# Refillable chrome cigarette lighter

**Who it is for**
- Smokers who want one good lighter for the hand and the table, not a throwaway.
- It lights in one hand, with one movement.

**What it must do**
- One squeeze uncovers the burner, makes the spark and opens the gas.
- Letting go shuts the gas and covers the burner. It must never stay open by itself.
- It stands upright on a table.
- It carries a notice on top that comes off before first use.

**Targets**
- Size when shut: at most 100 mm tall, 45 mm deep and 25 mm wide.
- Mass: at most 150 g empty.
- Fuel space: at least 9 cm³.
- Squeeze to light: at most 35 N, wherever the fingers press, greased or dry. A hard grip of 60 N does no harm.
- Flame: set by thumb, without a tool, from 15 to 40 mm, and never above 60 mm.
- Fuel store: holds butane at a proof pressure of 1.5 MPa.
- Storage: -10 to 65 °C, in pockets and cars.
- Drop: no fuel lost after a fall of 1.5 m.

**What it must fit**
- Butane cans with a stem 2.7 to 3.0 mm across and a bore of 1.4 to 2.0 mm.
- Lighter flints of 2.4 x 5 mm. The user changes them with a coin up to 1.7 mm thick.
- No coin or screwdriver may open the fuel store.

**Making and price**
- 100,000 a year.
- A middle-priced product: cost matters, but the outside must look and feel solid.
- We are die casters and makers of small metal goods. A casting die may have two slides at most.
- No piece may be bent or filed to fit at assembly.

The designer's answer:

### A pressure vessel beside a moving hand

Two loads rule this lighter. Butane stands at about 0.25 MPa in a room and far higher in a hot car, and the store must take 1.5 MPa, so it wants to be round. The hand gives 35 N to light and sometimes 60 N, and that excess must not reach the small parts.

I first try one round body at the full 25 mm width. The squeezed lever, its travel and its spring take about 12 mm of depth. With 1 mm walls that leaves a tank 11 mm across, which holds only 7.6 cm³ even at 80 mm long. So I put the fuel in a 20 mm column and the lever in a narrower housing joined to its front, a keyhole in plan. Over everything it comes to 22.3 mm wide, 38.3 mm deep and 89.2 mm tall with the notice on.

The cast column could itself be the tank and would hold more. But die castings have pores, and a leak would show only after polishing and plating. I use a separate brass tube, 16 mm across with a 0.3 mm wall. Its hoop stress at proof is 1.5 x 15.4 / (2 x 0.3) = 39 MPa, against a yield of about 250. Two drawn brass cups are soldered over its ends with 5.5 mm of lap: 302 N over 276 mm² is 1.1 MPa of shear, where soft solder bears 20 or more. The valve fittings have their flanges inside the cups, so pressure pushes them onto their seats. A 45° cone in the column centres the tank, and a felt washer holds it up from below.

### Ninety degrees from a small squeeze

The lever is a crowned channel of 0.6 mm brass sheet, pivoted at its foot. Two forked arms at its top push studs on the cap, 4.6 mm from the cap's axle. The two pivots are 57.4 mm apart. I let the studs swing 45° to each side of the line between them, so 6.9° of lever opens the cap 90°. If the swing started on that line, it would pass dead centre at 85° and the cap could stay open. As placed, it stops 40° short. A connecting rod would do the same with more joints to make and oil.

The return spring has 0.7 mm wire, 8 mm outside and four active coils, so 1.5 N/mm. It is compressed 4.1 mm at rest and 8.2 mm when squeezed, which gives 6 to 12 N. At the stroke's end the lever's flanges meet the wall behind them, and a harder grip goes into the casting. On release the cap lands on a cast ledge, and two buffers catch the lever's arms just after.

### Spark first, then gas

The spark wheel, 6.4 mm across, runs free on the cap's axle. A spring pawl inside the cap catches its nine side teeth. They are 40° apart, so each opening turns the wheel two teeth, 80°. The flint stands in a brass tube that runs down to the base, where a coin-slotted screw closes it. Its long spring presses with 0.25 N/mm x 19 mm = 4.7 N, and still with 3.7 N after 4 mm of wear. Spring, tip and screw grip each other and come out as one.

The gas valve is a sliding nozzle with a nitrile seal on a brass lip 0.9 mm across. Its spring gives 4.3 N. The O-ring's drag takes an estimated 1.9 N and proof pressure 1.5 x 0.64 = 1 N, so over 1 N still shuts it. Cams on the lever's arms run under a steel lifter, which raises the nozzle by its neck: 13 x tan 6.45°, less 0.6 mm of play, is about 0.9 mm. The ramps do most of this in the first 40 % of the stroke, so gas meets most of the spark.

A flame of 25 mm needs about 1 mg/s. As a plain hole that would be some 0.04 mm across, too fine to drill and quick to block. I use a porous polyurethane pad, fed by a wick and crushed from 2 mm to 1 mm. The adjusting screw has a 0.5 mm pitch, and 35° each way changes the pad by 0.05 mm. A knurled wheel on the screw shows in a thumb notch at the column's back, and a cast peg stops it both ways.

For filling, the can enters a 3.1 mm socket and seals on the cone of a hollow stem, 1.3 to 2.3 mm across, which it pushes in by up to 1.1 mm. The filler body has two small notches for our own key and no slot.

### How the pieces are made

Body and base are zinc die castings, polished and chromed. The die's halves form the window and the thumb notch, and its two slides form the top well and the tank's bore. The bore needs draft, which would thin the column's wall to 0.65 mm at the foot; a raised band there makes it 1.25 mm. Pivot holes are drilled in line afterwards.

At this volume press tools pay for the lever, the cap (0.4 mm brass) and the tank's cups. The lifter comes from a progressive die, and the pawl is blanked from hard strip. Pivots, studs, small screws, the flint tip, the wick holder and the filler stem are cold-headed, so they need simple stepped shapes. The last punch leaves two 0.6 mm key holes in the heads of the pivots, their screws and the base's screws. Valve pieces with fine threads and O-ring bores are turned from free-cutting brass. The spark wheel is moulded from steel powder, sintered and case-hardened, so its teeth must draw along the axis. Both tubes are drawn stock, sawn and faced. Springs are coiled. The nozzle seal is moulded, and pad, washer, filler gasket and notice are cut on steel-rule dies.

I buy the flint, wick, two O-rings and cap pin.

### Order of assembly

The tank is soldered in one heat in a jig and washed. Filler, wick, pad and burner go in, and it is charged and leak-tested. The screw is keyed round to a live 25 mm flame, and only then is the flame wheel pushed on. The wheel is slit so that it springs over the screw and spares the tank's solder. The tank enters the body from below, followed by the base with its flint tube and felt. Then come lifter, return spring, lever and its pivot. The cap, with studs, pawl, pin and wheel, drops into the forks, and the axle locks it. Flint and notice are last.

### Check against the brief

- **One squeeze, and never stays open:** the squeeze is met, the return not yet shown. The cap stops 40° short of dead centre, and the gas valve's neck keeps 0.15 mm of play at the worst tolerances, as summed below. But nearly shut, the spring leaves only 12 N·mm at the cap, and the dry drag of pawl, studs and pivots must be summed against it.
- **Stands upright:** met, on a rim ground flat, 22.3 x 36.7 mm; the lowest screw head stays 0.3 mm off the table.
- **Notice:** met; a card label on the cap.
- **Size:** met; 89.2 x 38.3 x 22.3 mm.
- **Mass:** met; 129 g, summed over the pieces.
- **Fuel space:** met; 186 mm² x 64 mm, less valves and wick, is 10.6 cm³.
- **Squeeze:** missed in part. I estimate 20 N greased and 28 N dry at the lever's bulge, 38.4 mm above its pivot. At mid-lever, 21.7 mm above it, that becomes 35.4 and 49.5 N, and lower down it is worse. The bulge leads the fingers to the right place, but a lever held at its middle or lower is too stiff. A fixed shield must cover the lever up to 34 mm above its pivot, where a dry one takes 28 x 38.4 / 34 = 32 N, and above it the lever must stand out by its travel, 34 x tan 6.9° = 4 mm, so that the fingers can follow. That is one more pressed piece, lever and housing must be reshaped round it, and a dry sample must still prove the 35 N. The shield isn't in the model below yet, and it holds up the release.
- **60 N grip:** to be tested; on the stop, 60 N over two flange edges of 0.6 x 3.8 mm is 13 MPa, and zinc yields above 200.
- **Flame:** missed in a warm tank, the rest to be tested. I expect 11 to 48 mm, but the pad's grade is only calculated, and for 0.25 MPa. Above 0.31 MPa, in a slightly warmer tank, 48 mm grows past the 60 allowed. The wheel's gap must be shortened, so that the flame stops near 40 mm, and the buyer must still say how warm a lighter may be lit.
- **Proof pressure:** met for the strength of the tube and its seams, by the stresses above. The lower cup's flat floor, the worst place, takes an estimated 94 MPa and isn't shown to hold: drawing hardly hardens it, and soft strip yields near 100. It needs harder strip that still draws, or more thickness. The valves' seals are to be tested at that pressure.
- **Storage and drop:** to be tested.
- **Cans:** the sizes fit. Shut-off after refilling depends on the gasket's grip and is to be tested.
- **Flints and coin:** met; 2.6 mm bore and 1.8 mm slot.
- **Fuel store closed to coin and screwdriver:** met; the filler has its two-notch key. With slots in the base's screws, only thread lock would keep a screwdriver from baring the tank, so these screws, and the axle's ends that guard the burner, have two-hole heads for our own key.
- **Two slides:** met.
- **No bending or filing:** met, at a price. Tolerances can move the nozzle's lift by about 0.4 mm either way. With only 0.4 mm of play at the neck, a valve could pass its test and still leak once the flame is turned down, so the neck has 0.6 mm: less 0.4 for tolerances and 0.05 for the wheel, 0.15 mm stays. The latest valves then open after 0.6 + 0.4 + 0.05 mm and 0.15 mm of seal squeeze, 1.2 mm in all. The lifter's ramps give 13 x tan 5.55° = 1.26 mm in the first 40 % of the stroke, so these valves still meet the spark. A firing and leak test must reject any that fall outside this.
- **Price:** not costed; pieces, tools and assembly must be priced at 100,000 a year before release. The solid look and feel is to be judged on samples.

design.py (build123d, millimetres) builds the pieces and their assembly, and ends with product, the parts list, where each made piece names the folder of its shop programs. Its other words: bodies: what moves as one, the first standing still; joins: how the copies of a body hold; joints: a tree, each at 0 in the pose drawn; holds_by: the pair that keeps a setting, or hand, or load; loose: taken away before the rest moves; stops: copies that meet at the end of a range; loops: pins that close a linkage; followers: pushed along until they touch; springs: their two ends; order: each copy with the way it comes from, and how far; show: about six seconds of the product at work; along: threaded on before the wire is fixed; bends: pressed aside as the other moves; in_place: wound, tied or threaded where it sits; yearly: how many are made in a year; spec: the ratings, loads, sizes and flows of such a product; turn: leaves its place by turning. Part 1 of 2:

FILE: design.py
from functools import cache
from math import cos, degrees, hypot, pi, radians, sin, tan

from build123d import *

# The column stands on the z axis and the lever faces -y. A Vector of two sizes is a place (y, z) in the side view.

# Body
HEIGHT, BASE_H = 88, 3.5
COLUMN_D, BAND_D, BAND_TOP, BAND_SLOPE = 20, 21.2, 18.5, 0.4
FRONT, FRONT_R, CORNER_R, BLEND_R = -25, 12, 4.5, 2
FLANK, FLANK_DRAFT = 7.9, 2  # half width of the housing, carried on to the column's axis
TOP_R, BROW_Y, BROW_DROP, SEAM = 1.3, -18, 1, 0.25
WINDOW_BOTTOM, WINDOW_TOP, WINDOW_R = 24.5, 72.3, 0.7
WINDOW_ROWS = [(5.6, WINDOW_BOTTOM), (6.3, 47), (6.4, 63), (5.95, WINDOW_TOP)]  # half width, height
RIM_ROWS = [(-24, 25.6), (-22.2, 35), (-21.2, 48), (-21, 61), (-21.5, 67.5), (-23.6, 71.3)]  # the window's blunt rims, from the side
WELL_D, WELL_TIP, WELL_CORNER, WELL_REAR, WELL_R = 14.4, -21.9, (5.4, -19.9), 5.7, 0.7
WELL_FLOOR, BRIDGE_Y, BRIDGE_Z = 71.5, -9.9, 53.5  # the bridge behind the lever
LANE_X, LANE_W, LANE_Z, LANE_DEEP = 4.7, 1.3, 65.8, 2.8  # two sloping grooves in the bridge let the lever's cams in
CORE_DRAFT, WINDOW_DRAFT = 0.6, 1.2
BORE_D, SHOULDER_D = 18.7, 13.9  # the tank's room and the cone that it bears on
POCKET_WALL, POCKET_REAR = 1, -12
GUIDE_D, GUIDE_TOP, GUIDE_HOLE, TUBE_SLOT = 6.6, 75.5, 4.15, 4.5  # hold and clear the flint tube
SOCKET_D, SOCKET_DEEP, SOCKET_FLOOR, SOCKET_W, SOCKET_H = 8.4, 1.4, -14.8, 10.2, 11  # return spring
NOTCH_R, NOTCH_AT, OPENING_D = 8.5, Vector(13.8, 76), 12  # thumb notch at the flame wheel; the round opening blunts its edges
LEDGE_W, LEDGE_Y, LEDGE_Z = 4, 3.7, 85.45  # the cap shuts on this ledge
BUFFER_X, BUFFER_PLAY = 3.7, 0.2  # two buffers catch the lever's arms just after the cap has shut

# Base
BASE_LIP, BASE_R, BASE_DRAFT = 0.55, 0.5, 2
RECESS, RIM_W, SPIGOT_H, SPIGOT_PLAY = 2.3, 1, 1, 0.1
BOSS_D, BOSS_H, TUBE_SEAT = 6.2, 3.5, 3.97
BASE_SCREWS = [(-5.2, -10), (5.2, -10)]
SCREW_D, SCREW_PITCH, SCREW_L, SCREW_CLEAR, SCREW_TAPPED = 2, 0.4, 6, 2.4, 5.5
SCREW_HEAD_D, SCREW_HEAD_H = 3, 1.1

# Pivots
LEVER_AT, AXLE = Vector(-20.8, 26.6), Vector(-13, 83.5)
PIVOT_D, PIVOT_HOLE, PIVOT_REAM, SPOT_D = 2.4, 2.5, 2.45, 3.5
LEVER_SPAN, AXLE_SPAN, END_PLAY = 13.2, 14.2, 0.1  # between the spot faces; each screw seats on its pivot, not on the body
HEAD_D, HEAD_H, HEAD_RIM = 3.3, 0.9, 0.35
KEY_HOLE, KEY_HOLE_R, KEY_HOLE_DEEP = 0.6, 0.75, 0.5  # two holes for the maker's key, here and in the base screws: no screwdriver bares tank or burner
PIVOT_THREAD, PIVOT_PITCH, PIVOT_SCREW_L, PIVOT_TAPPED, PIVOT_DRILLED = 1.6, 0.35, 3, 3.7, 4.8
PIVOT_BLANK, PIVOT_RELIEF = PIVOT_THREAD - 0.65 * PIVOT_PITCH, 2 * PIVOT_PITCH

# Cap, about the axle
CAP_T, CAP_W, CAP_TOP, CAP_REAR, CAP_REAR_R, CAP_EDGE_R = 0.4, 8.4, 5.4, 17.3, 3, 1.2
NOSE_Y, NOSE_R, NOSE_SLOPE, NOSE_SKEW = -3.1, 3.6, 65, 12
NOSE_EDGE, SKIRT, EAR_R, CHEEK = 2.7, 2, 1.7, (6, -2)  # lower edges
PIN_AT, PIN_D, PIN_L, PIN_HOLE = Vector(-1.8, 3.6), 1.2, 10, 1.15
CAP_SWING, STUD_R = 90, 4.6
STUD_D, STUD_HOLE, STUD_L, STUD_HEAD_D, STUD_HEAD_H = 1.4, 1.45, 1.3, 3, 0.45
STUD_AT = (LEVER_AT - AXLE).normalized().rotate(Axis.Z, -CAP_SWING / 2) * STUD_R
CAP_HOLES = [(Vector(), PIVOT_HOLE), (PIN_AT, PIN_HOLE), (STUD_AT, STUD_HOLE)]
STROKE = 2 * (AXLE + STUD_AT - LEVER_AT).get_angle(AXLE - LEVER_AT)  # degrees of the lever

# Lever
LEVER_T, CROWN_R, LEVER_EDGE_R = 0.6, 8, 2
LEVER_BOTTOM, LEVER_TOP, BULGE_Z, BULGE = 24.8, 71.8, 65, 2.2
LEVER_HALF, LEVER_FOOT_HALF, ARM_HALF = 5.9, 5.1, 5
EYE_R, ARM_FRONT, ARM_REAR, HEEL, HEEL_PLAY = 2.5, -19.4, -8.3, (62, 72.3), 0.08
FORK_W, FORK_DEEP, PRONG_H, CAM_Y, CAM_Z, CAM_R, ELBOW = STUD_D + 0.15, 1.7, 0.7, 7, 0.5, 1.1, (2.2, -4)  # from the stud
SPRING_Z, SEAT_D, SEAT_H, SEAT_SPIGOT_D, SEAT_SPIGOT_H = 60, 8, 1.6, 6.4, 1.6

# Lifter, about the axle
LIFTER_T, LIFTER_BEND_R, LIFTER_W, LIFTER_TOP, LIFTER_REAR = 0.8, 0.8, 10.3, 4.2, 15
TIP_L, TIP_ANGLE, TIP_BOTTOM = 1.3, 25, -3.5
HUB_R, PIN_PLAY, WEB_Z, WEB_FRONT, WEB_SLOT, TONGUE_W, TONGUE_L = 2.1, 0.2, -6.5, 11, 1.9, 5.2, 1.4
CREST_SWING, LIFTER_SWING = 5.55, 6.45  # degrees
RAMP = [(0.06, 0), (0.4, CREST_SWING), (1, LIFTER_SWING)]  # part of the stroke, degrees: the gas opens early, then the ramp rises gently on

# Spark wheel and pawl
WHEEL_D, WHEEL_BORE, WHEEL_HUB_D, WHEEL_FACE, RATCHET_FACE = 6.4, 2.55, 3.6, -1.8, 1.9
FILE_TEETH, FILE_DEEP, RATCHET_TEETH, RATCHET_SLOPE, RATCHET_H = 36, 0.25, 9, 12, 0.45
PAWL_T, PAWL_HUB_R, PAWL_BEND_R, PAWL_ANGLE, PAWL_TURN = 0.15, 1.75, 0.8, 14.7, -10
FINGER_ROOT, FINGER_IN, FINGER_OUT, PAWL_REAR, PAWL_FORK_W = 6.8, 2, 3.1, 7.8, 2.5
FINGER_L = (FINGER_ROOT - (PAWL_BEND_R + PAWL_T) * sin(radians(PAWL_ANGLE))) / cos(radians(PAWL_ANGLE))
CAP_INSIDE = CAP_W / 2 - CAP_T
HUB_FROM, HUB_TO = END_PLAY - CAP_INSIDE, CAP_INSIDE - 2 * PAWL_T

FLINT_Y, FLINT_D, FLINT_L, TUBE_D, TUBE_BORE, TUBE_GAP = -12.4, 2.4, 5, 4, 2.6, 0.4
FLINT_TIP_H, PILOT_D, PILOT_L = 2, 1.8, 2.5  # the spring grips tip and screw, so that the three come out as one
FLINT_THREAD, FLINT_PITCH, FLINT_SCREW_L, TUBE_RELIEF, TUBE_TAPPED = 3, 0.5, 5, 1.7, 6
FLINT_HEAD_D, FLINT_HEAD_H, COIN_SLOT, COIN_DEEP = 7.5, 2, 1.8, 1.1  # takes coins to 1.7 thick
FLINT_Z = AXLE.Y - WHEEL_D / 2 - FLINT_L
TUBE_L = FLINT_Z + FLINT_L - TUBE_GAP - RECESS

# Tank: a tube that is soldered deep into two drawn cups, the dome and the lid. Each bush has its flange inside, so that the pressure holds it on its seat
TANK_D, TANK_T, TANK_TOP, SOLDER_GAP, LAP, FLANGE_H = 16, 0.3, 71, 0.15, 5.5, 0.8
DOME_T, DOME_H, DOME_FLAT_D, DOME_R, LID_T, LID_H, LID_R = 0.4, 9.5, 11.2, 1.6, 0.6, 7.5, 1.2
WASHER_T, WASHER_FITTED, WASHER_D, WASHER_HOLE = 2, 1.6, 15.6, 10
LID_Z, LID_D = BASE_H + SPIGOT_H + WASHER_FITTED, TANK_D + SOLDER_GAP + 2 * LID_T
DOME_Z, DOME_D = TANK_TOP - DOME_H, TANK_D + SOLDER_GAP + 2 * DOME_T
TANK_Z = LID_Z + LID_H - LAP
TANK_L = DOME_Z + LAP - TANK_Z

# Both valves screw in with M6 x 0.5; the tap goes further than they do by its lead
VALVE_THREAD, VALVE_PITCH, PILOT_NOSE_D, TAP_LEAD, RUN_OUT, RELIEF, EDGE = 6, 0.5, 5.3, 1.6, 0.8, 1.2, 0.2
VALVE_CORE = VALVE_THREAD - VALVE_PITCH
VALVE_SPRING = dict(wire=0.4, outer=3.6, active_coils=4, free_length=6.7, fitted_length=4.2)

# Burner: nozzle and spring are shut in the adjusting screw by the valve seat, so that it holds the gas before the flame wheel is on
FLAME_WHEEL_Z, FLAME_WHEEL_D, FLAME_WHEEL_H, FLAME_HUB_D, FLAME_HUB_H, FLAME_SEAT_D = 73.1, 13, 2, 7, 1.8, 5.4
FLAME_SWING, PEG_R, PEG_D, PEG_SLOT, PRESS = 35, 6.2, 2.4, 3, 0.03  # a peg in the well stops the wheel both ways
FLAME_SLIT = 1  # the wheel is a spring collar, so that pushing it on spares the tank's solder
CHAMBER_D, MOUTH_D, LEAD_IN, ROOF, ADJUSTER_NOSE_L, KEY_W, KEY_DEEP = 4, 4.4, 0.6, 1.7, 2, 1, 0.6  # slotted for a forked key
SEAT_HOLE, LIP_D, LIP_H, PLUG_L, VALVE_NOSE_D, VALVE_NOSE_L = 0.5, 0.9, 0.45, 2.4, 4.7, 3.3
RING, RING_GROOVE, RING_LAND, VALVE_BORE = (3.5, 0.8), 1.1, 0.7, 4.8
NOZZLE_D, NOZZLE_L, FOOT_D, FOOT_L, PISTON_D, PISTON_L, NECK_D, NECK_L = 2.6, 13.6, 3.5, 2.7, 3.9, 0.5, 1.7, 2.4
NOZZLE_RING, GLAND_D, GLAND_L = (2.5, 0.8), 2.56, 1  # squeezed by a tenth only: it drags with under half the spring's force
NOZZLE_HOLE, NECK_PLAY, NOZZLE_CONE, NOZZLE_BORE, CROSS_D, CROSS_Z = 2.7, 0.6, 0.5, 1, 0.6, 2
SEAL_D, SEAL_L, SEAL_POCKET, SEAL_SQUEEZE, SEAL_GRIP = 2, 1.2, 1, 0.15, 0.2
# The pad meters the fuel, which seeps from its rim to the seat's hole. Crushed to half, it keeps 20 % of its 60 % of pores,
# which are 4 microns wide, and passes 1 mg/s at 2.5 bar: a flame of 25 mm, which the wheel sets from 11 to 48 mm
PAD_D, PAD_T, PAD_FITTED = 4.2, 2, 1
HOLDER_D, HOLDER_H, TAIL_D, TAIL_L, WICK_HOLE, FEED_D, FEED_Z = 4.5, 1.9, 2.2, 3.5, 1.4, 0.7, 0.75
WICK_D, WICK_ROWS = 1.5, [(0, 0), (0, -8), (5.5, -34), (5.5, -50)]  # its wire core is bowed to pass the filler
CUP_D, CUP_FLANGE_D, CUP_TOP, CUP_FLOOR, CUP_HOLE = 7.6, 9.5, 72.2, 1, 2.5
GAP_ANGLE = FLAME_SWING - degrees((PEG_SLOT - PEG_D) / 2 / PEG_R)
BURNER_TOP = AXLE.Y + WEB_Z
PISTON_TOP = FOOT_L + GLAND_L + PISTON_L
NOZZLE_Z = BURNER_TOP - ROOF - VALVE_SPRING["fitted_length"] - PISTON_TOP
NECK_TOP = BURNER_TOP + LIFTER_T + NECK_PLAY - NOZZLE_Z
SEAL_Z = NOZZLE_Z + SEAL_POCKET - SEAL_L
ADJUSTER_Z = SEAL_Z + SEAL_SQUEEZE - LIP_H - PLUG_L
ADJUSTER_L, THREAD_TOP = BURNER_TOP - ADJUSTER_Z, FLAME_WHEEL_Z - ADJUSTER_Z
PAD_Z = ADJUSTER_Z - VALVE_NOSE_L - PAD_FITTED
CUP_Z = PAD_Z - HOLDER_H
CUP_DEEP, CUP_TAPPED = CUP_TOP - CUP_Z, CUP_TOP - ADJUSTER_Z - ADJUSTER_NOSE_L + TAP_LEAD

# Filler; its socket takes the 2.7 to 3 mm stem of a butane can, whose bore of 1.4 to 2 mm seals on the cone of the hollow filler stem
CAN_SOCKET, CAN_DEEP, CAN_LEAD, THROAT_D, FILLER_STROKE = 3.1, 3.5, 0.6, 2.4, 1.1
FILLER_Z, FILLER_HEAD_D, FILLER_HEAD_H, FILLER_THREAD_L = 2.2, 8, 1.6, 4.8
KEY_NOTCH, KEY_NOTCH_R, KEY_NOTCH_DEEP = 1.5, 3.7, 1  # two notches in the rim for the maker's key: no coin or screwdriver opens the tank
STEM_D, STEM_TIP_D, STEM_CONE, STEM_SUNK, STEM_BORE, PORT_D, PORT_Z = 2.3, 1.3, 1.1, 1, 0.8, 0.5, -0.7  # the gasket covers the port well before the collar seats
COLLAR_D, COLLAR_H, STEM_TAIL_D, STEM_TAIL_L = 3.6, 0.8, 1.5, 2.4
GASKET_D, GASKET_T, GASKET_FITTED = 5.3, 1, 0.8  # its rim is clamped, and the stem slides through it
END_BOSS_D, END_FLATS, END_FLATS_L = 9.5, 8.4, 2.6  # keyed in the base, so that the tank can't turn with the flame wheel
END_FLANGE_D, CAGE_D, CAGE_BORE, CAGE_ROOF, CAGE_WINDOW, CAGE_HOLE = 11, 7.6, 4.5, 1, 2, 1.6  # the wide bore clamps only the gasket's rim, so that its lip flexes with the stem
END_TAPPED = FILLER_THREAD_L + TAP_LEAD
FILLER_L = END_TAPPED + RUN_OUT - GASKET_FITTED
COLLAR_Z = FILLER_Z + FILLER_L + GASKET_T - SEAL_SQUEEZE
STEM_TIP_L = COLLAR_Z - (FILLER_Z - FILLER_HEAD_H + STEM_SUNK)
STEM_SHOULDER = COLLAR_H + VALVE_SPRING["fitted_length"] - FILLER_STROKE
CAGE_DEEP = COLLAR_Z + STEM_SHOULDER + FILLER_STROKE - FILLER_Z
CAGE_WINDOW_Z = END_TAPPED + RUN_OUT + 0.5 + CAGE_WINDOW / 2

# Tag
TAG_W, TAG_L, TAG_T, TAG_AT, TAG_TURN = 7, 13.2, 0.3, (-2.8, -1.4), 14


def lever_row(z):
    """The lever's crown line and half width at a height."""
    below = z < BULGE_Z
    t = (z - BULGE_Z) / ((LEVER_BOTTOM if below else LEVER_TOP) - BULGE_Z)
    half = LEVER_HALF - ((LEVER_HALF - LEVER_FOOT_HALF) * t * t if below else (LEVER_HALF - ARM_HALF) * sin(t * pi / 2) ** 2)
    return FRONT + 0.1 - BULGE * (1 - t * t), half


SEAT_Y = lever_row(SPRING_Z)[0] + LEVER_T + SEAT_H
RETURN_SPRING = dict(wire=0.7, outer=8, active_coils=4, free_length=14.2, fitted_length=SOCKET_FLOOR - SEAT_Y)
FLINT_SPRING = dict(wire=0.35, outer=2.4, active_coils=70, free_length=85, fitted_length=FLINT_Z - FLINT_TIP_H - RECESS - FLINT_SCREW_L)
CUT, ON_BASE = Mode.SUBTRACT, (Align.CENTER, Align.CENTER, Align.MIN)


def rod(d, z0, z1, mode=Mode.ADD):
    with Locations((0, 0, z0)):
        Cylinder(d / 2, z1 - z0, align=ON_BASE, mode=mode)


def cone(below, above, z, length, mode=Mode.ADD):
    with Locations((0, 0, z)):
        Cone(below / 2, above / 2, length, align=ON_BASE, mode=mode)


def cross_hole(d, z):
    with Locations(Plane.YZ.shift_origin((0, 0, z))):
        Hole(d / 2)


def rim(part, d, z):
    """The round edge of that diameter at that height."""
    return [e for e in part.edges().filter_by(GeomType.CIRCLE) if abs(2 * e.radius - d) + abs(e.arc_center.Z - z) < 1e-3]


def slot(width, deep, z):
    with Locations((0, 0, z)):
        Box(TANK_D, width, 2 * deep, mode=CUT)


def key_holes(z):
    with PolarLocations(KEY_HOLE_R, 2):
        rod(KEY_HOLE, z - KEY_HOLE_DEEP, z, CUT)


def rounded(*corners):
    """A polygon of (place, corner radius)."""
    with BuildSketch() as polygon:
        Polygon(*[place for place, _ in corners], align=None)
        for place, radius in corners:
            if radius:
                fillet(polygon.vertices().sort_by_distance(place)[0], radius)
    return polygon.sketch


def swung(point, about, angle):
    return about + (point - about).rotate(Axis.Z, angle)


def at_fork(back, up):
    """A place on the lever's arm, from the stud: across the fork and along it."""
    along = (AXLE + STUD_AT - LEVER_AT).normalized()
    return AXLE + STUD_AT + along * up + along.rotate(Axis.Z, -90) * back


def housing_plan(grow, rear):
    with BuildSketch() as plan:
        corners = [(FLANK + grow + y * tan(radians(FLANK_DRAFT)), y) for y in (FRONT - 2, rear)]
        Polygon(*corners, *[(-x, y) for x, y in corners[::-1]], align=None)
        with Locations((0, FRONT + FRONT_R)):
            Circle(FRONT_R + grow, mode=Mode.INTERSECT)
        fillet([v for v in plan.vertices() if v.Y < rear - 1 and abs(v.X) > 1], CORNER_R + grow)
    return plan.sketch


def keyhole_plan(column_d, grow=0):
    with BuildSketch() as plan:
        add(housing_plan(grow, -COLUMN_D / 4))
        Circle(column_d / 2)
        fillet([v for v in plan.vertices() if -COLUMN_D / 2 < v.Y < -1], BLEND_R)
    return plan.sketch


@cache
def body_outside():
    with BuildPart() as outside:
        with BuildSketch(Plane.XY.offset(BASE_H)):
            add(keyhole_plan(COLUMN_D))
        extrude(amount=HEIGHT - BASE_H)
        with BuildSketch(Plane.YZ):  # the top falls toward the front
            with BuildLine():
                brow = TangentArc((BROW_Y, HEIGHT), (FRONT - 1, HEIGHT - BROW_DROP), tangent=(-1, 0))
                Polyline(brow @ 1, (FRONT - 1, HEIGHT + 1), (BROW_Y, HEIGHT + 1), brow @ 0)
            make_face()
        extrude(amount=COLUMN_D, both=True, mode=CUT)
        fillet([e for e in outside.edges() if e.bounding_box().min.Z > HEIGHT - 2 * BROW_DROP and abs(e.center().X) + abs(e.center().Y - BROW_Y) > 1], TOP_R)
        with BuildSketch(Plane.XZ):  # band
            Polygon((0, BASE_H), (BAND_D / 2, BASE_H), (BAND_D / 2, BAND_TOP - BAND_SLOPE), (COLUMN_D / 2 - 0.1, BAND_TOP), (0, BAND_TOP), align=None)
        revolve(axis=Axis.Z)
        chamfer(outside.edges().group_by(Axis.Z)[0], SEAM)
    return outside.part


@cache
def well_room():
    """The well in the top, round the flint tube's guide, the flame wheel's peg, the lever's buffers and the cap's ledge."""
    with BuildPart() as room:
        with BuildSketch(Plane.XY.offset(HEIGHT)) as plan:
            x, y = WELL_CORNER
            Polygon((0, WELL_TIP), (x, y), (WELL_REAR, 0), (-WELL_REAR, 0), (-x, y), align=None)
            Circle(WELL_D / 2)
            fillet([v for v in plan.vertices() if v.Y < -1], WELL_R)
        extrude(amount=WELL_FLOOR - HEIGHT, taper=CORE_DRAFT)
        with BuildSketch(Plane.XY.offset(WELL_FLOOR)):
            with Locations((0, FLINT_Y)):
                Circle(GUIDE_D / 2)
                Rectangle(GUIDE_D, -FLINT_Y - WELL_D / 2, align=(Align.CENTER, Align.MIN))
            with Locations((0, -PEG_R - 1)):
                SlotCenterToCenter(2, PEG_D, rotation=90)
            with Locations((0, ARM_FRONT - BUFFER_PLAY)), GridLocations(2 * BUFFER_X + 3, 0, 2, 1):
                Rectangle(3, 3, align=(Align.CENTER, Align.MAX))
        extrude(amount=GUIDE_TOP - WELL_FLOOR, taper=WINDOW_DRAFT, mode=CUT)
        with BuildSketch(Plane.XY.offset(LEDGE_Z)), Locations((0, LEDGE_Y)):
            RectangleRounded(LEDGE_W, WELL_D / 2, 1, align=(Align.CENTER, Align.MIN))
        extrude(amount=WELL_FLOOR - LEDGE_Z, taper=-WINDOW_DRAFT, mode=CUT)
        with BuildSketch(Plane.XY.offset(WELL_FLOOR)), Locations((0, FLINT_Y)):
            Circle(GUIDE_HOLE / 2)
        extrude(amount=GUIDE_TOP - WELL_FLOOR, taper=-WINDOW_DRAFT)
    return room.part

@cache
def window_room():
    """The window and the lever's room behind it, round the bridge and the return spring's socket."""
    with BuildPart() as room:
        for y in (FRONT - 1, -BORE_D / 4):
            inset = (y - FRONT - CORNER_R / 2) * tan(radians(WINDOW_DRAFT))
            rows = [(x - inset, z + inset * ((z == WINDOW_BOTTOM) - (z == WINDOW_TOP))) for x, z in WINDOW_ROWS]
            with BuildSketch(Plane.XZ.offset(-y)) as outline:
                with BuildLine():
                    right, left = Spline(*rows), Spline(*[(-x, z) for x, z in rows])
                    Line(right @ 0, left @ 0)
                    Line(right @ 1, left @ 1)
                make_face()
                fillet(outline.vertices(), WINDOW_R - inset)
        loft(ruled=True)
        with BuildSketch(Plane.YZ):
            with BuildLine():
                edge = Spline(*RIM_ROWS)
                Polyline(edge @ 1, (FRONT - 2, RIM_ROWS[-1][1]), (FRONT - 2, RIM_ROWS[0][1]), edge @ 0)
            make_face()
        extrude(amount=FLANK, both=True)
        with BuildSketch(Plane.YZ):
            Polygon((BRIDGE_Y, BRIDGE_Z), (0, BRIDGE_Z - 0.5), (0, HEIGHT), (BRIDGE_Y, HEIGHT), align=None)
        extrude(amount=FLANK, both=True, mode=CUT)
        with BuildSketch(Plane.YZ.offset(LANE_X), Plane.YZ.offset(-LANE_X)):
            Polygon((BRIDGE_Y, LANE_Z), (BRIDGE_Y + LANE_DEEP, WELL_FLOOR), (BRIDGE_Y, WELL_FLOOR), align=None)
        extrude(amount=LANE_W / 2, both=True)
        with BuildSketch(Plane.XZ.offset(-BRIDGE_Y)), Locations((0, SPRING_Z)):
            RectangleRounded(SOCKET_W, SOCKET_H, 1)
            Rectangle(TUBE_SLOT, 2 * SOCKET_H, mode=CUT)
        extrude(amount=BRIDGE_Y - SOCKET_FLOOR + SOCKET_DEEP, taper=WINDOW_DRAFT, mode=CUT)
        with BuildSketch(Plane.XZ.offset(-SOCKET_FLOOR)), Locations((0, SPRING_Z)):
            Circle(SOCKET_D / 2)
        extrude(amount=SOCKET_DEEP, taper=-2 * WINDOW_DRAFT)
    return room.part


@cache
def lower_room():
    """The tank's bore and the pocket under the window, open below."""
    seat = TANK_TOP + DOME_FLAT_D / 2  # r + z of the 45 degree cone that centres the tank by its shoulder
    lean = tan(radians(CORE_DRAFT))
    top_r = (BORE_D / 2 - (seat - BASE_H) * lean) / (1 - lean)
    with BuildPart() as room:
        with BuildSketch(Plane.XZ):
            Polygon((0, BASE_H), (BORE_D / 2, BASE_H), (top_r, seat - top_r), (SHOULDER_D / 2, seat - SHOULDER_D / 2),
                    (SHOULDER_D / 2 - 0.05, WELL_FLOOR), (0, WELL_FLOOR), align=None)
        revolve(axis=Axis.Z)
        with BuildSketch(Plane.XY.offset(BASE_H)) as plan:
            add(housing_plan(-POCKET_WALL, POCKET_REAR))
            Rectangle(BOSS_D + 2 * SPIGOT_PLAY, -FLINT_Y, align=(Align.CENTER, Align.MAX))
            fillet([v for v in plan.vertices() if abs(v.Y - POCKET_REAR) < 0.1], 0.8)
        extrude(amount=WINDOW_BOTTOM + 0.6 - BASE_H, taper=CORE_DRAFT)
    return room.part


@cache
def thumb_room():
    """The notch in the column's back, and its opening into the well."""
    with BuildPart() as room:
        with BuildSketch(Plane.YZ), Locations(NOTCH_AT):
            Circle(NOTCH_R)
        extrude(amount=COLUMN_D, both=True)
        with BuildSketch(Plane.XZ.offset(-LEDGE_Y / 2)), Locations((0, NOTCH_AT.Y)):
            Circle(OPENING_D / 2 - EDGE)
        extrude(amount=-COLUMN_D / 2, taper=-2 * WINDOW_DRAFT)
    return room.part


@cache
def body_casting():
    with BuildPart() as casting:
        add(body_outside())
        for room in (well_room(), window_room(), lower_room(), thumb_room()):
            add(room, mode=CUT)
    return casting.part


def make_body():
    with BuildPart() as body:
        add(body_casting())
        with BuildSketch(Plane.YZ), Locations(LEVER_AT, AXLE):
            Circle(PIVOT_REAM / 2)
        extrude(amount=FLANK, both=True, mode=CUT)
        for side in (1, -1):
            for place, span in ((LEVER_AT, LEVER_SPAN), (AXLE, AXLE_SPAN)):
                with BuildSketch(Plane.YZ.offset(side * span / 2)), Locations(place):
                    Circle(SPOT_D / 2)
                extrude(amount=side, mode=CUT)
        with Locations(*BASE_SCREWS):
            rod(SCREW_D, BASE_H, BASE_H + SCREW_TAPPED, CUT)
            rod(SCREW_D - SCREW_PITCH, BASE_H, BASE_H + SCREW_TAPPED + 3 * SCREW_PITCH, CUT)
    return body.part


def base_recess():
    with BuildPart() as recess:
        with BuildSketch():
            add(keyhole_plan(BAND_D + 2 * (BASE_LIP - RIM_W), BASE_LIP - RIM_W))
        extrude(amount=RECESS, taper=2 * BASE_DRAFT)
    return recess.part


def base_casting():
    with BuildPart() as base:
        with BuildSketch():
            add(keyhole_plan(BAND_D + 2 * BASE_LIP, BASE_LIP))
        extrude(amount=BASE_H, taper=BASE_DRAFT)
        fillet(base.edges().group_by(Axis.Z)[-1], BASE_R)
        add(base_recess(), mode=CUT)
        with BuildSketch(Plane.XY.offset(BASE_H)):
            Circle(BORE_D / 2 - SPIGOT_PLAY)
            with Locations((0, -BORE_D / 2)):
                Rectangle(TUBE_D, 2)
        extrude(amount=SPIGOT_H, taper=2 * BASE_DRAFT)
        with Locations((0, FLINT_Y, BASE_H)):
            Cone(BOSS_D / 2, BOSS_D / 2 - 0.15, BOSS_H, align=ON_BASE)
        with BuildSketch(Plane.XY.offset(RECESS)) as holes:
            Circle(END_BOSS_D / 2 + SPIGOT_PLAY)
            Rectangle(END_FLATS + 2 * SPIGOT_PLAY, TANK_D, mode=Mode.INTERSECT)
            fillet(holes.vertices().filter_by(lambda v: abs(v.Y) > 1), 1)
            with Locations((0, FLINT_Y)):
                Circle(TUBE_SEAT / 2 - 0.3)
            with Locations(*BASE_SCREWS):
                Circle(SCREW_CLEAR / 2 - 0.1)
        extrude(amount=BASE_H + BOSS_H - RECESS, taper=-BASE_DRAFT, mode=CUT)
    return base.part


def make_base():
    with BuildPart() as base:
        add(base_casting())
        with Locations((0, FLINT_Y)):
            rod(TUBE_SEAT, 0, BASE_H + BOSS_H, CUT)
    return base.part


def lever_form(wall, rear):
    """The solid that the lever's outside (wall 0) or inside bounds, back to y = rear."""
    with BuildPart() as form:
        for k in range(25):
            z = LEVER_BOTTOM + (LEVER_TOP - LEVER_BOTTOM) * k / 24
            (y, half), (y0, _) = lever_row(z), lever_row(z - 0.1)
            y, half, crown = y + wall * hypot(1, (y - y0) / 0.1), half - wall, CROWN_R - wall
            with BuildSketch(Plane.XY.offset(z)) as section:
                with BuildLine():
                    sag = crown - (crown**2 - half**2) ** 0.5
                    arc = ThreePointArc((-half, y + sag), (0, y), (half, y + sag))
                    Polyline(arc @ 1, (half, rear), (-half, rear), arc @ 0)
                make_face()
                fillet(section.vertices().sort_by(Axis.Y)[:2], LEVER_EDGE_R - wall)
        loft()
    return form.part


def make_lever():
    heel = [(swung(Vector(BRIDGE_Y - HEEL_PLAY, z), LEVER_AT, STROKE), 0) for z in HEEL]  # meets the bridge at the stroke's end
    with BuildPart() as lever:
        add(lever_form(0, BRIDGE_Y))
        add(lever_form(LEVER_T, BRIDGE_Y + 1), mode=CUT)
        for x in (ARM_HALF - LEVER_T, -ARM_HALF):
            with Locations((x, ARM_FRONT - 1, LEVER_TOP)):
                Box(LEVER_T, ARM_REAR - ARM_FRONT + 1, AXLE.Y - LEVER_TOP, align=Align.MIN)
        with BuildSketch(Plane.YZ):
            ahead = FRONT - 2 * BULGE
            add(rounded(((ahead, LEVER_BOTTOM), 0), ((LEVER_AT.X + EYE_R, LEVER_BOTTOM), 1.8), *heel, (at_fork(*ELBOW), 2),
                        (at_fork(CAM_Y + CAM_R, CAM_Z - CAM_R), 1), (at_fork(CAM_Y + CAM_R, CAM_Z + CAM_R), CAM_R), (at_fork(CAM_Y - 0.6, CAM_Z + CAM_R), 1),
                        (at_fork(CAM_Y - 2.2, PRONG_H), 1), ((ARM_FRONT, at_fork(-2, PRONG_H).Y), 0.6),
                        ((ARM_FRONT, LEVER_TOP - 0.8), 1.2), ((ahead, LEVER_TOP + 2), 0)))
            with BuildLine(mode=Mode.PRIVATE) as fork:
                Line(at_fork(0, -FORK_DEEP), at_fork(0, FORK_DEEP))
            SlotArc(fork.wire(), FORK_W, mode=CUT)
            with Locations(LEVER_AT):
                Circle(PIVOT_HOLE / 2, mode=CUT)
        extrude(amount=FLANK, both=True, mode=Mode.INTERSECT)
    return lever.part


def make_spring_seat():
    dome_r = CROWN_R - LEVER_T
    with BuildPart() as seat:
        with Locations((0, 0, dome_r - SEAT_H)):
            Sphere(dome_r)
        rod(SEAT_D, -SEAT_H, 0, Mode.INTERSECT)
        rod(SEAT_SPIGOT_D, 0, SEAT_SPIGOT_H)
        chamfer(rim(seat, SEAT_SPIGOT_D, SEAT_SPIGOT_H), 2 * EDGE)
    return seat.part


def cap_form(wall, bottom):
    """The solid that the cap's outside (wall 0) or inside bounds, down to z = bottom."""
    half, top, rear = CAP_W / 2 - wall, CAP_TOP - wall, CAP_REAR - wall
    with BuildPart() as form:
        with BuildSketch(Plane.YZ):
            with BuildLine():
                nose = CenterArc((NOSE_Y, CAP_TOP - NOSE_R), NOSE_R - wall, 90, NOSE_SLOPE)
                slope = PolarLine(nose @ 1, ((nose @ 1).Y - bottom) / sin(radians(NOSE_SLOPE)), 180 + NOSE_SLOPE)
                Polyline(slope @ 1, (2 * rear, bottom), (2 * rear, top), nose @ 0)
            make_face()
        extrude(amount=CAP_W, dir=(cos(radians(NOSE_SKEW)), sin(radians(NOSE_SKEW)), 0))  # the skew gives the nose its crease
        with BuildSketch(Plane.XY.offset(bottom)) as plan:
            Polygon((-1, -rear), (half, -rear), (half, rear), (-1, rear), align=None)
            fillet(plan.vertices().sort_by_distance((half, rear, 0))[0], CAP_REAR_R - wall)
        extrude(amount=2 * (top - bottom), mode=Mode.INTERSECT)
        fillet(form.edges().sort_by_distance((half, rear / 2, top))[0], CAP_EDGE_R - wall)
        mirror(about=Plane.YZ)
    return form.part


def make_cap():
    bottom = STUD_AT.Y - EAR_R
    with BuildPart() as cap:
        add(cap_form(0, bottom))
        add(cap_form(CAP_T, bottom - 1), mode=CUT)
        with BuildSketch(Plane.YZ):
            ear, far = STUD_AT.X - EAR_R, 2 * CAP_REAR
            add(rounded(((ear, bottom), EAR_R), ((STUD_AT.X + EAR_R, bottom), 0), (CHEEK, 2), ((CHEEK[0] + 4, SKIRT), 2), ((far, SKIRT), 0), ((far, far), 0),
                        ((-far, far), 0), ((-far, NOSE_EDGE), 0), ((STUD_AT.X - 0.5, NOSE_EDGE), 0.6), ((ear, STUD_AT.Y + 1), 0)))
            for place, d in CAP_HOLES:
                with Locations(place):
                    Circle(d / 2, mode=CUT)
        extrude(amount=CAP_W, both=True, mode=Mode.INTERSECT)
    return cap.part


def make_cap_stud():
    with BuildPart() as stud:
        rod(STUD_HEAD_D, -STUD_HEAD_H, 0)
        rod(STUD_D, 0, STUD_L)
        fillet(rim(stud, STUD_HEAD_D, -STUD_HEAD_H), EDGE)
    return stud.part


def make_cap_pin():
    with BuildPart() as pin:
        rod(PIN_D, 0, PIN_L)
        chamfer(pin.edges().filter_by(GeomType.CIRCLE), PIN_D / 10)
    return pin.part


def lifter_side():
    """Corners of the lifter's arm, from the web round to the web, each with its radius."""
    foot, crest, end = [(swung(at_fork(CAM_Y, CAM_Z), LEVER_AT, -part * STROKE) - AXLE).rotate(Axis.Z, -swing) for part, swing in RAMP]
    ramp, rise = (crest - foot).normalized(), (end - crest).normalized()  # the path of the cam's centre
    foot, crest, end = [place + way.normalized().rotate(Axis.Z, 90) * CAM_R for place, way in ((foot, ramp), (crest, ramp + rise), (end, rise))]
    horn, web = PIN_AT.X + PIN_D / 2 + PIN_PLAY, WEB_Z + LIFTER_T + LIFTER_BEND_R
    return [((LIFTER_REAR, web), 0), ((LIFTER_REAR, LIFTER_TOP), 0), ((horn, LIFTER_TOP), 0.3), ((horn, HUB_R + 0.4), 0.5), ((-HUB_R, 1), 1),
            ((-HUB_R, -HUB_R), HUB_R - 0.1), ((1, -HUB_R), 1), (foot - ramp * 1.5, 0.8), (crest, 2),
            (end + rise * CAM_R / 2, 0), ((WEB_FRONT, web), 0)]


def make_lifter():
    half, bend = LIFTER_W / 2, LIFTER_T + LIFTER_BEND_R
    with BuildPart() as lifter:
        with BuildSketch(Plane.YZ.offset(half)):
            add(rounded(*lifter_side()))
            Circle(PIVOT_HOLE / 2, mode=CUT)
        extrude(amount=-LIFTER_T)
        with BuildSketch(Plane.XZ.offset(-WEB_FRONT)):  # web and bend
            with BuildLine():
                FilletPolyline((0, WEB_Z + LIFTER_T / 2), (half - LIFTER_T / 2, WEB_Z + LIFTER_T / 2), (half - LIFTER_T / 2, WEB_Z + bend + 0.1), radius=bend - LIFTER_T / 2)
            trace(line_width=LIFTER_T)
        extrude(amount=WEB_FRONT - LIFTER_REAR)
        with BuildSketch(Plane.XY.offset(TIP_BOTTOM)):  # the tip turns in behind the cap
            with BuildLine():
                turn = CenterArc((half - bend, LIFTER_REAR), bend - LIFTER_T / 2, 0, TIP_ANGLE)
                PolarLine(turn @ 1, TIP_L, 90 + TIP_ANGLE)
            trace(line_width=LIFTER_T)
        extrude(amount=LIFTER_TOP - TIP_BOTTOM, dir=(0, 0, 1))
        mirror(about=Plane.YZ)
        with Locations((0, WEB_FRONT, WEB_Z)):  # the tongue ties both halves, between the lever's arms
            Box(TONGUE_W, 2 * TONGUE_L, LIFTER_T, align=ON_BASE)
        with BuildSketch(Plane.XY.offset(WEB_Z)), Locations((0, LIFTER_REAR)):  # fork for the nozzle's neck
            SlotOverall(2 * (LIFTER_REAR + AXLE.X + NECK_D), WEB_SLOT, rotation=90)
        extrude(amount=LIFTER_T, mode=CUT)
    return lifter.part


def make_spark_wheel():
    r, pitch = WHEEL_D / 2, 360 / RATCHET_TEETH
    with BuildPart() as hollow:  # what one ratchet tooth leaves free
        Cylinder(WHEEL_D, 2, pitch, align=None, rotation=(0, 0, 90))
        split(bisect_by=Plane.XY.rotated((0, -RATCHET_SLOPE, 0)).rotated((0, 0, pitch)))
    with BuildPart() as wheel:
        with BuildSketch(Plane.XY.offset(WHEEL_FACE)):  # file teeth, their steep faces leading
            Polygon(*[Vector(radius, 0).rotate(Axis.Z, 360 * (k + lag) / FILE_TEETH) for k in range(FILE_TEETH)
                      for radius, lag in ((r, 0.3), (r - FILE_DEEP, 0.4))], align=None)
        extrude(amount=RATCHET_FACE + RATCHET_H - WHEEL_FACE)
        with Locations((0, 0, RATCHET_FACE)), PolarLocations(0, RATCHET_TEETH):
            add(hollow.part, mode=CUT)
        rod(WHEEL_HUB_D, HUB_FROM, HUB_TO)
        Hole(WHEEL_BORE / 2)
    return wheel.part


def pawl_plate(tip):
    """Corners of the pawl, with its finger as far as x = tip and a fork for the cap pin."""
    key = PIN_AT.rotate(Axis.Z, -PAWL_TURN)
    along, aside = key.normalized(), key.normalized().rotate(Axis.Z, 90)
    prong, root, outer, inner = key + along * 0.2, key - along * (PIN_D / 2 + 0.1), aside * PAWL_FORK_W / 2, aside * (PIN_D + 0.05) / 2
    finger = [((tip, FINGER_OUT), 0), ((tip, FINGER_IN), 0)] * (tip < FINGER_ROOT) or [((tip, FINGER_OUT), 0)]
    return [((PAWL_REAR, 0.8), 0.3), ((PAWL_REAR, FINGER_OUT), 0.3), *finger, ((FINGER_ROOT, FINGER_IN), 0), ((FINGER_ROOT, PAWL_HUB_R), 0),
            ((-0.4, PAWL_HUB_R), 0.3), (prong - outer, 0.2), (prong - inner, 0.2), (root - inner, 0.5), (root + inner, 0.5),
            (prong + inner, 0.2), (prong + outer, 0.2), ((-0.6, -PAWL_HUB_R - 0.35), 1.6)]


def make_pawl():
    with BuildPart() as pawl:
        with BuildSketch():
            add(rounded(*pawl_plate(FINGER_ROOT)))
            Circle(PIVOT_HOLE / 2, mode=CUT)
        extrude(amount=PAWL_T)
        with BuildSketch(Plane.XZ.offset(-FINGER_OUT)):
            with BuildLine():
                bend = CenterArc((FINGER_ROOT, -PAWL_BEND_R), PAWL_BEND_R + PAWL_T / 2, 90, PAWL_ANGLE)
                PolarLine(bend @ 1, FINGER_L, 180 + PAWL_ANGLE)
            trace(line_width=PAWL_T)
        extrude(amount=FINGER_OUT - FINGER_IN, dir=(0, -1, 0))
    return pawl.part


def domed_head():
    with BuildPart() as head:
        with BuildSketch(Plane.XZ):
            with BuildLine():
                dome = TangentArc((0, HEAD_H), (HEAD_D / 2, HEAD_RIM), tangent=(1, 0))
                Polyline(dome @ 1, (HEAD_D / 2, 0), (0, 0), dome @ 0)
            make_face()
        revolve(axis=Axis.Z)
        key_holes(HEAD_H)
    return head.part


def pivot_pin(span):
    end = -span - END_PLAY
    with BuildPart() as pivot:
        add(domed_head())
        rod(PIVOT_D, end, 0)
        chamfer(rim(pivot, PIVOT_D, end), EDGE)
        rod(PIVOT_THREAD, end, end + PIVOT_TAPPED, CUT)
        rod(PIVOT_THREAD - PIVOT_PITCH, end, end + PIVOT_DRILLED, CUT)
    return pivot.part


def make_lever_pivot():
    return pivot_pin(LEVER_SPAN)


def make_axle():
    return pivot_pin(AXLE_SPAN)


def make_pivot_screw():
    with BuildPart() as screw:
        add(domed_head())
        rod(PIVOT_BLANK, -PIVOT_PITCH, 0)
        rod(PIVOT_THREAD, -PIVOT_SCREW_L, -PIVOT_PITCH)
        chamfer(rim(screw, PIVOT_THREAD, -PIVOT_SCREW_L), EDGE)
    return screw.part


def make_base_screw():
    with BuildPart() as screw:
        rod(SCREW_HEAD_D, 0, SCREW_HEAD_H)
        fillet(rim(screw, SCREW_HEAD_D, SCREW_HEAD_H), 2 * EDGE)
        key_holes(SCREW_HEAD_H)
        rod(SCREW_D - 0.65 * SCREW_PITCH, -SCREW_PITCH, 0)
        rod(SCREW_D, -SCREW_L, -SCREW_PITCH)
        chamfer(rim(screw, SCREW_D, -SCREW_L), EDGE)
    return screw.part


def make_flint():
    with BuildPart() as flint:
        rod(FLINT_D, 0, FLINT_L)
        chamfer(flint.edges().filter_by(GeomType.CIRCLE), EDGE / 2)
    return flint.part


def make_flint_tube():
    with BuildPart() as tube:
        rod(TUBE_D, 0, TUBE_L)  # knurled where it sits in the base
        chamfer(tube.edges().filter_by(GeomType.CIRCLE), EDGE)
        Hole(TUBE_BORE / 2)
        rod(FLINT_THREAD, 0, TUBE_TAPPED, CUT)
    return tube.part


def make_flint_tip():
    with BuildPart() as tip:
        rod(FLINT_D, 0, FLINT_TIP_H)
        rod(PILOT_D, -PILOT_L, 0)
        fillet(rim(tip, FLINT_D, FLINT_TIP_H), EDGE)
    return tip.part

def make_flint_screw():
    with BuildPart() as screw:
        rod(FLINT_HEAD_D, -FLINT_HEAD_H, 0)
        rod(FLINT_THREAD - 0.65 * FLINT_PITCH, 0, RELIEF)
        rod(FLINT_THREAD, RELIEF, FLINT_SCREW_L)
        rod(PILOT_D, FLINT_SCREW_L, FLINT_SCREW_L + PILOT_L)
        fillet(rim(screw, FLINT_HEAD_D, -FLINT_HEAD_H), EDGE)
        slot(COIN_SLOT, COIN_DEEP, -FLINT_HEAD_H)
    return screw.part

def make_tank():
    return disc(TANK_D, TANK_L, TANK_D - 2 * TANK_T)


def dome_form(wall, bottom):
    """The solid that the dome's outside (wall 0) or inside bounds, down to z = bottom."""
    d, top = DOME_D - 2 * wall, DOME_H - wall
    with BuildPart() as form:
        rod(d, bottom, top)
        chamfer(rim(form, d, top), (DOME_D - DOME_FLAT_D) / 2 - wall * (2 - 2**0.5))
        fillet(form.faces().filter_by(GeomType.CONE).edges().filter_by(GeomType.CIRCLE), DOME_R - wall)
    return form.part


def make_tank_dome():
    with BuildPart() as dome:
        add(dome_form(0, 0))
        add(dome_form(DOME_T, -1), mode=CUT)
        Hole((CUP_D + SOLDER_GAP) / 2)
    return dome.part


def lid_form(wall, top):
    """The solid that the lid's outside (wall 0) or inside bounds, up to z = top."""
    with BuildPart() as form:
        rod(LID_D - 2 * wall, wall, top)
        fillet(rim(form, LID_D - 2 * wall, wall), LID_R + LID_T - wall)
    return form.part


def make_tank_lid():
    with BuildPart() as lid:
        add(lid_form(0, LID_H))
        add(lid_form(LID_T, LID_H + 1), mode=CUT)
        Hole((END_BOSS_D + SOLDER_GAP) / 2)
    return lid.part


def make_tank_end():
    flange = LID_Z + LID_T - FILLER_Z
    with BuildPart() as end:
        rod(END_BOSS_D, 0, flange)
        rod(END_FLANGE_D, flange, flange + FLANGE_H)
        rod(CAGE_D, flange, CAGE_DEEP + CAGE_ROOF)
        chamfer(rim(end, END_BOSS_D, 0), 2 * EDGE)
        with GridLocations(END_FLATS + END_BOSS_D, 0, 2, 1):
            Box(END_BOSS_D, END_BOSS_D, END_FLATS_L, align=ON_BASE, mode=CUT)
        rod(VALVE_THREAD, 0, END_TAPPED, CUT)
        rod(VALVE_CORE, 0, END_TAPPED + RUN_OUT, CUT)
        rod(CAGE_BORE, 0, CAGE_DEEP, CUT)
        Hole(CAGE_HOLE / 2)
        cross_hole(CAGE_WINDOW, CAGE_WINDOW_Z)
    return end.part


def make_filler_body():
    with BuildPart() as body:
        rod(FILLER_HEAD_D, -FILLER_HEAD_H, 0)
        rod(PILOT_NOSE_D, 0, FILLER_L)
        rod(VALVE_THREAD, RELIEF, FILLER_THREAD_L)
        chamfer(rim(body, VALVE_THREAD, FILLER_THREAD_L), EDGE)
        Hole(THROAT_D / 2)
        rod(CAN_SOCKET, -FILLER_HEAD_H, CAN_DEEP - FILLER_HEAD_H, CUT)
        chamfer(rim(body, CAN_SOCKET, -FILLER_HEAD_H), CAN_LEAD)
        with PolarLocations(KEY_NOTCH_R, 2):
            rod(KEY_NOTCH, -FILLER_HEAD_H, KEY_NOTCH_DEEP - FILLER_HEAD_H, CUT)
    return body.part


def make_filler_stem():
    with BuildPart() as stem:
        cone(STEM_TIP_D, STEM_D, -STEM_TIP_L, STEM_CONE)
        rod(STEM_D, STEM_CONE - STEM_TIP_L, 0)
        rod(COLLAR_D, 0, COLLAR_H)
        rod(NOZZLE_D, COLLAR_H, STEM_SHOULDER)
        rod(STEM_TAIL_D, STEM_SHOULDER, STEM_SHOULDER + STEM_TAIL_L)
        fillet(rim(stem, STEM_TAIL_D, STEM_SHOULDER + STEM_TAIL_L), EDGE)
        rod(STEM_BORE, -STEM_TIP_L, PORT_Z + PORT_D, CUT)
        cross_hole(PORT_D, PORT_Z)
    return stem.part


def make_valve_cup():
    flange, run_out = TANK_TOP - DOME_T - CUP_Z, CUP_DEEP - CUP_TAPPED - RUN_OUT
    with BuildPart() as cup:
        rod(CUP_D, -CUP_FLOOR, CUP_DEEP)
        rod(CUP_FLANGE_D, flange - FLANGE_H, flange)
        chamfer(rim(cup, CUP_D, CUP_DEEP), 2 * EDGE)
        rod(VALVE_THREAD, CUP_DEEP - CUP_TAPPED, CUP_DEEP, CUT)
        rod(VALVE_CORE, run_out, CUP_DEEP, CUT)
        cone(VALVE_BORE, VALVE_CORE, run_out - LEAD_IN, LEAD_IN, CUT)
        rod(VALVE_BORE, 0, CUP_DEEP, CUT)
        Hole(CUP_HOLE / 2)
    return cup.part


def make_wick_holder():  # its head is the pad's anvil; the cross hole feeds the pad's rim
    with BuildPart() as holder:
        rod(HOLDER_D, 0, HOLDER_H)
        rod(TAIL_D, -TAIL_L, 0)
        fillet(rim(holder, HOLDER_D, HOLDER_H), EDGE)
        rod(WICK_HOLE, -TAIL_L, FEED_Z + EDGE, CUT)
        cross_hole(FEED_D, FEED_Z)
    return holder.part


def make_valve_seat():
    with BuildPart() as seat:
        rod(VALVE_NOSE_D, -VALVE_NOSE_L, RING_LAND - VALVE_NOSE_L)
        rod(RING[0], -VALVE_NOSE_L, 0)
        rod(VALVE_NOSE_D, RING_LAND + RING_GROOVE - VALVE_NOSE_L, 0)
        rod(CHAMBER_D + PRESS, 0, PLUG_L)
        chamfer(rim(seat, CHAMBER_D + PRESS, PLUG_L), EDGE)
        cone(LIP_D + 2 * LIP_H, LIP_D, PLUG_L, LIP_H)
        Hole(SEAT_HOLE / 2)
    return seat.part


def make_adjusting_screw():
    with BuildPart() as screw:
        rod(PILOT_NOSE_D, 0, ADJUSTER_NOSE_L)
        rod(VALVE_THREAD, ADJUSTER_NOSE_L, THREAD_TOP)
        rod(FLAME_SEAT_D + PRESS, THREAD_TOP, ADJUSTER_L)  # knurled
        chamfer(rim(screw, FLAME_SEAT_D + PRESS, ADJUSTER_L) + rim(screw, VALVE_THREAD, ADJUSTER_NOSE_L), EDGE)
        rod(CHAMBER_D, 0, ADJUSTER_L - ROOF, CUT)
        cone(MOUTH_D, CHAMBER_D, 0, LEAD_IN, CUT)
        Hole(NOZZLE_HOLE / 2)
        slot(KEY_W, KEY_DEEP, ADJUSTER_L)
    return screw.part


def make_flame_wheel():
    top = FLAME_WHEEL_H + FLAME_HUB_H
    with BuildPart() as wheel:
        rod(FLAME_WHEEL_D, 0, FLAME_WHEEL_H)  # knurled rim
        rod(FLAME_HUB_D, 0, top)
        chamfer(rim(wheel, FLAME_WHEEL_D, 0), EDGE)
        Hole(FLAME_SEAT_D / 2)
        with BuildSketch():  # the body's peg runs in this gap and limits the flame
            with BuildLine(mode=Mode.PRIVATE) as gap:
                CenterArc((0, 0), PEG_R, -90 - GAP_ANGLE, 2 * GAP_ANGLE)
            SlotArc(gap.wire(), PEG_SLOT)
        extrude(amount=top, mode=CUT)
        Box(FLAME_SLIT, FLAME_WHEEL_D, top, align=(Align.CENTER, Align.MIN, Align.MIN), mode=CUT)  # opposite the gap, where the collar bends
    return wheel.part


def make_nozzle():
    with BuildPart() as nozzle:
        rod(FOOT_D, 0, FOOT_L)
        rod(GLAND_D, FOOT_L, FOOT_L + GLAND_L)
        rod(PISTON_D, FOOT_L + GLAND_L, PISTON_TOP)
        rod(NOZZLE_D, PISTON_TOP, NECK_TOP - NECK_L)
        rod(NECK_D, NECK_TOP - NECK_L, NECK_TOP)
        rod(NOZZLE_D, NECK_TOP, NOZZLE_L)
        chamfer(rim(nozzle, NOZZLE_D, NOZZLE_L), NOZZLE_CONE)
        rod(NOZZLE_BORE, CROSS_Z - EDGE, NOZZLE_L, CUT)
        rod(SEAL_D, 0, SEAL_POCKET, CUT)  # blind, so that brass backs the whole seal
        cross_hole(CROSS_D, CROSS_Z)
    return nozzle.part


def disc(d, thickness, hole=0):
    with BuildPart() as piece:
        rod(d, 0, thickness)
        if hole:
            Hole(hole / 2)
    return piece.part


def make_nozzle_seal():
    return disc(SEAL_D + SEAL_GRIP, SEAL_L)


def make_filler_gasket():
    return disc(GASKET_D, GASKET_T, STEM_D - SEAL_GRIP)


def make_throttle_pad():
    return disc(PAD_D, PAD_T)


def make_tank_washer():
    return disc(WASHER_D, WASHER_T, WASHER_HOLE)


def make_wick():  # feeds liquid inside the tank; the flame stands over the nozzle
    with BuildPart() as wick:
        with BuildLine(Plane.YZ):
            Line(*WICK_ROWS[:2])
            Spline(*WICK_ROWS[1:3], tangents=[(0, -1), (0, -1)])
            Line(*WICK_ROWS[2:])
        with BuildSketch():
            Circle(WICK_D / 2)
        sweep()
    return wick.part


def coil(spring):
    return disc(spring["outer"], spring["fitted_length"], spring["outer"] - 2 * spring["wire"])


def make_return_spring():
    return coil(RETURN_SPRING)


def make_flint_spring():
    return coil(FLINT_SPRING)


def make_valve_spring():
    return coil(VALVE_SPRING)


def make_o_ring(bore, cord):
    with BuildPart() as ring:
        Torus((bore + cord) / 2, cord / 2)
    return ring.part


def make_tag():
    with BuildPart() as tag:
        Box(TAG_W, TAG_L, TAG_T, align=ON_BASE)
    return tag.part


def across(x, place, way=1):
    """At a place of the side view, with the piece's z along x."""
    return Pos(x, place.X, place.Y) * Plane.YZ.location * Rot(0, 90 - 90 * way, 0)


if __name__ == "__main__":
    on_axle, upright = Pos(0, AXLE.X, AXLE.Y), Rot(0, 0, 90)
    pivot_screw, stud, base_screw = make_pivot_screw(), make_cap_stud(), make_base_screw()
    valve_spring = make_valve_spring()
    assembly = Compound(children=[
        Location() * make_body(),  # Body
        Location() * make_base(),  # Base
        *[Pos(x, y, RECESS) * Rot(180, 0, 0) * base_screw for x, y in BASE_SCREWS],  # Base screw
        Location() * make_lever(),  # Lever
        Pos(0, SEAT_Y, SPRING_Z) * Rot(-90, 0, 0) * make_spring_seat(),  # Spring seat
        Pos(0, SEAT_Y, SPRING_Z) * Rot(-90, 0, 0) * make_return_spring(),  # Return spring
        across(-LEVER_SPAN / 2, LEVER_AT, -1) * upright * make_lever_pivot(),  # Lever pivot
        across(LEVER_SPAN / 2 + END_PLAY, LEVER_AT) * upright * pivot_screw,  # Pivot screw-1
        across(-AXLE_SPAN / 2, AXLE, -1) * upright * make_axle(),  # Axle
        across(AXLE_SPAN / 2 + END_PLAY, AXLE) * upright * pivot_screw,  # Pivot screw-2
        on_axle * make_cap(),  # Cap
        *[across(way * CAP_INSIDE, AXLE + STUD_AT, way) * stud for way in (1, -1)],  # Cap stud
        across(-PIN_L / 2, AXLE + PIN_AT) * make_cap_pin(),  # Cap pin
        across(CAP_INSIDE - PAWL_T, AXLE) * Rot(0, 0, PAWL_TURN) * make_pawl(),  # Pawl
        across(0, AXLE) * Rot(0, 0, PAWL_TURN) * make_spark_wheel(),  # Spark wheel
        on_axle * make_lifter(),  # Lifter
        Pos(0, FLINT_Y, RECESS) * make_flint_tube(),  # Flint tube
        Pos(0, FLINT_Y, FLINT_Z) * make_flint(),  # Flint
        Pos(0, FLINT_Y, FLINT_Z - FLINT_TIP_H) * make_flint_tip(),  # Flint tip
        Pos(0, FLINT_Y, RECESS + FLINT_SCREW_L) * make_flint_spring(),  # Flint spring
        Pos(0, FLINT_Y, RECESS) * make_flint_screw(),  # Flint screw
        Pos(0, 0, TANK_Z) * make_tank(),  # Tank
        Pos(0, 0, DOME_Z) * make_tank_dome(),  # Tank dome
        Pos(0, 0, LID_Z) * make_tank_lid(),  # Tank lid
        Pos(0, 0, FILLER_Z) * make_tank_end(),  # Tank end
        Pos(0, 0, BASE_H + SPIGOT_H) * make_tank_washer(),  # Tank washer
        Pos(0, 0, CUP_Z) * make_valve_cup(),  # Valve cup
        Pos(0, 0, CUP_Z) * make_wick_holder(),  # Wick holder
        Pos(0, 0, CUP_Z + FEED_Z) * make_wick(),  # Wick
        Pos(0, 0, PAD_Z + (PAD_FITTED - PAD_T) / 2) * make_throttle_pad(),  # Throttle pad
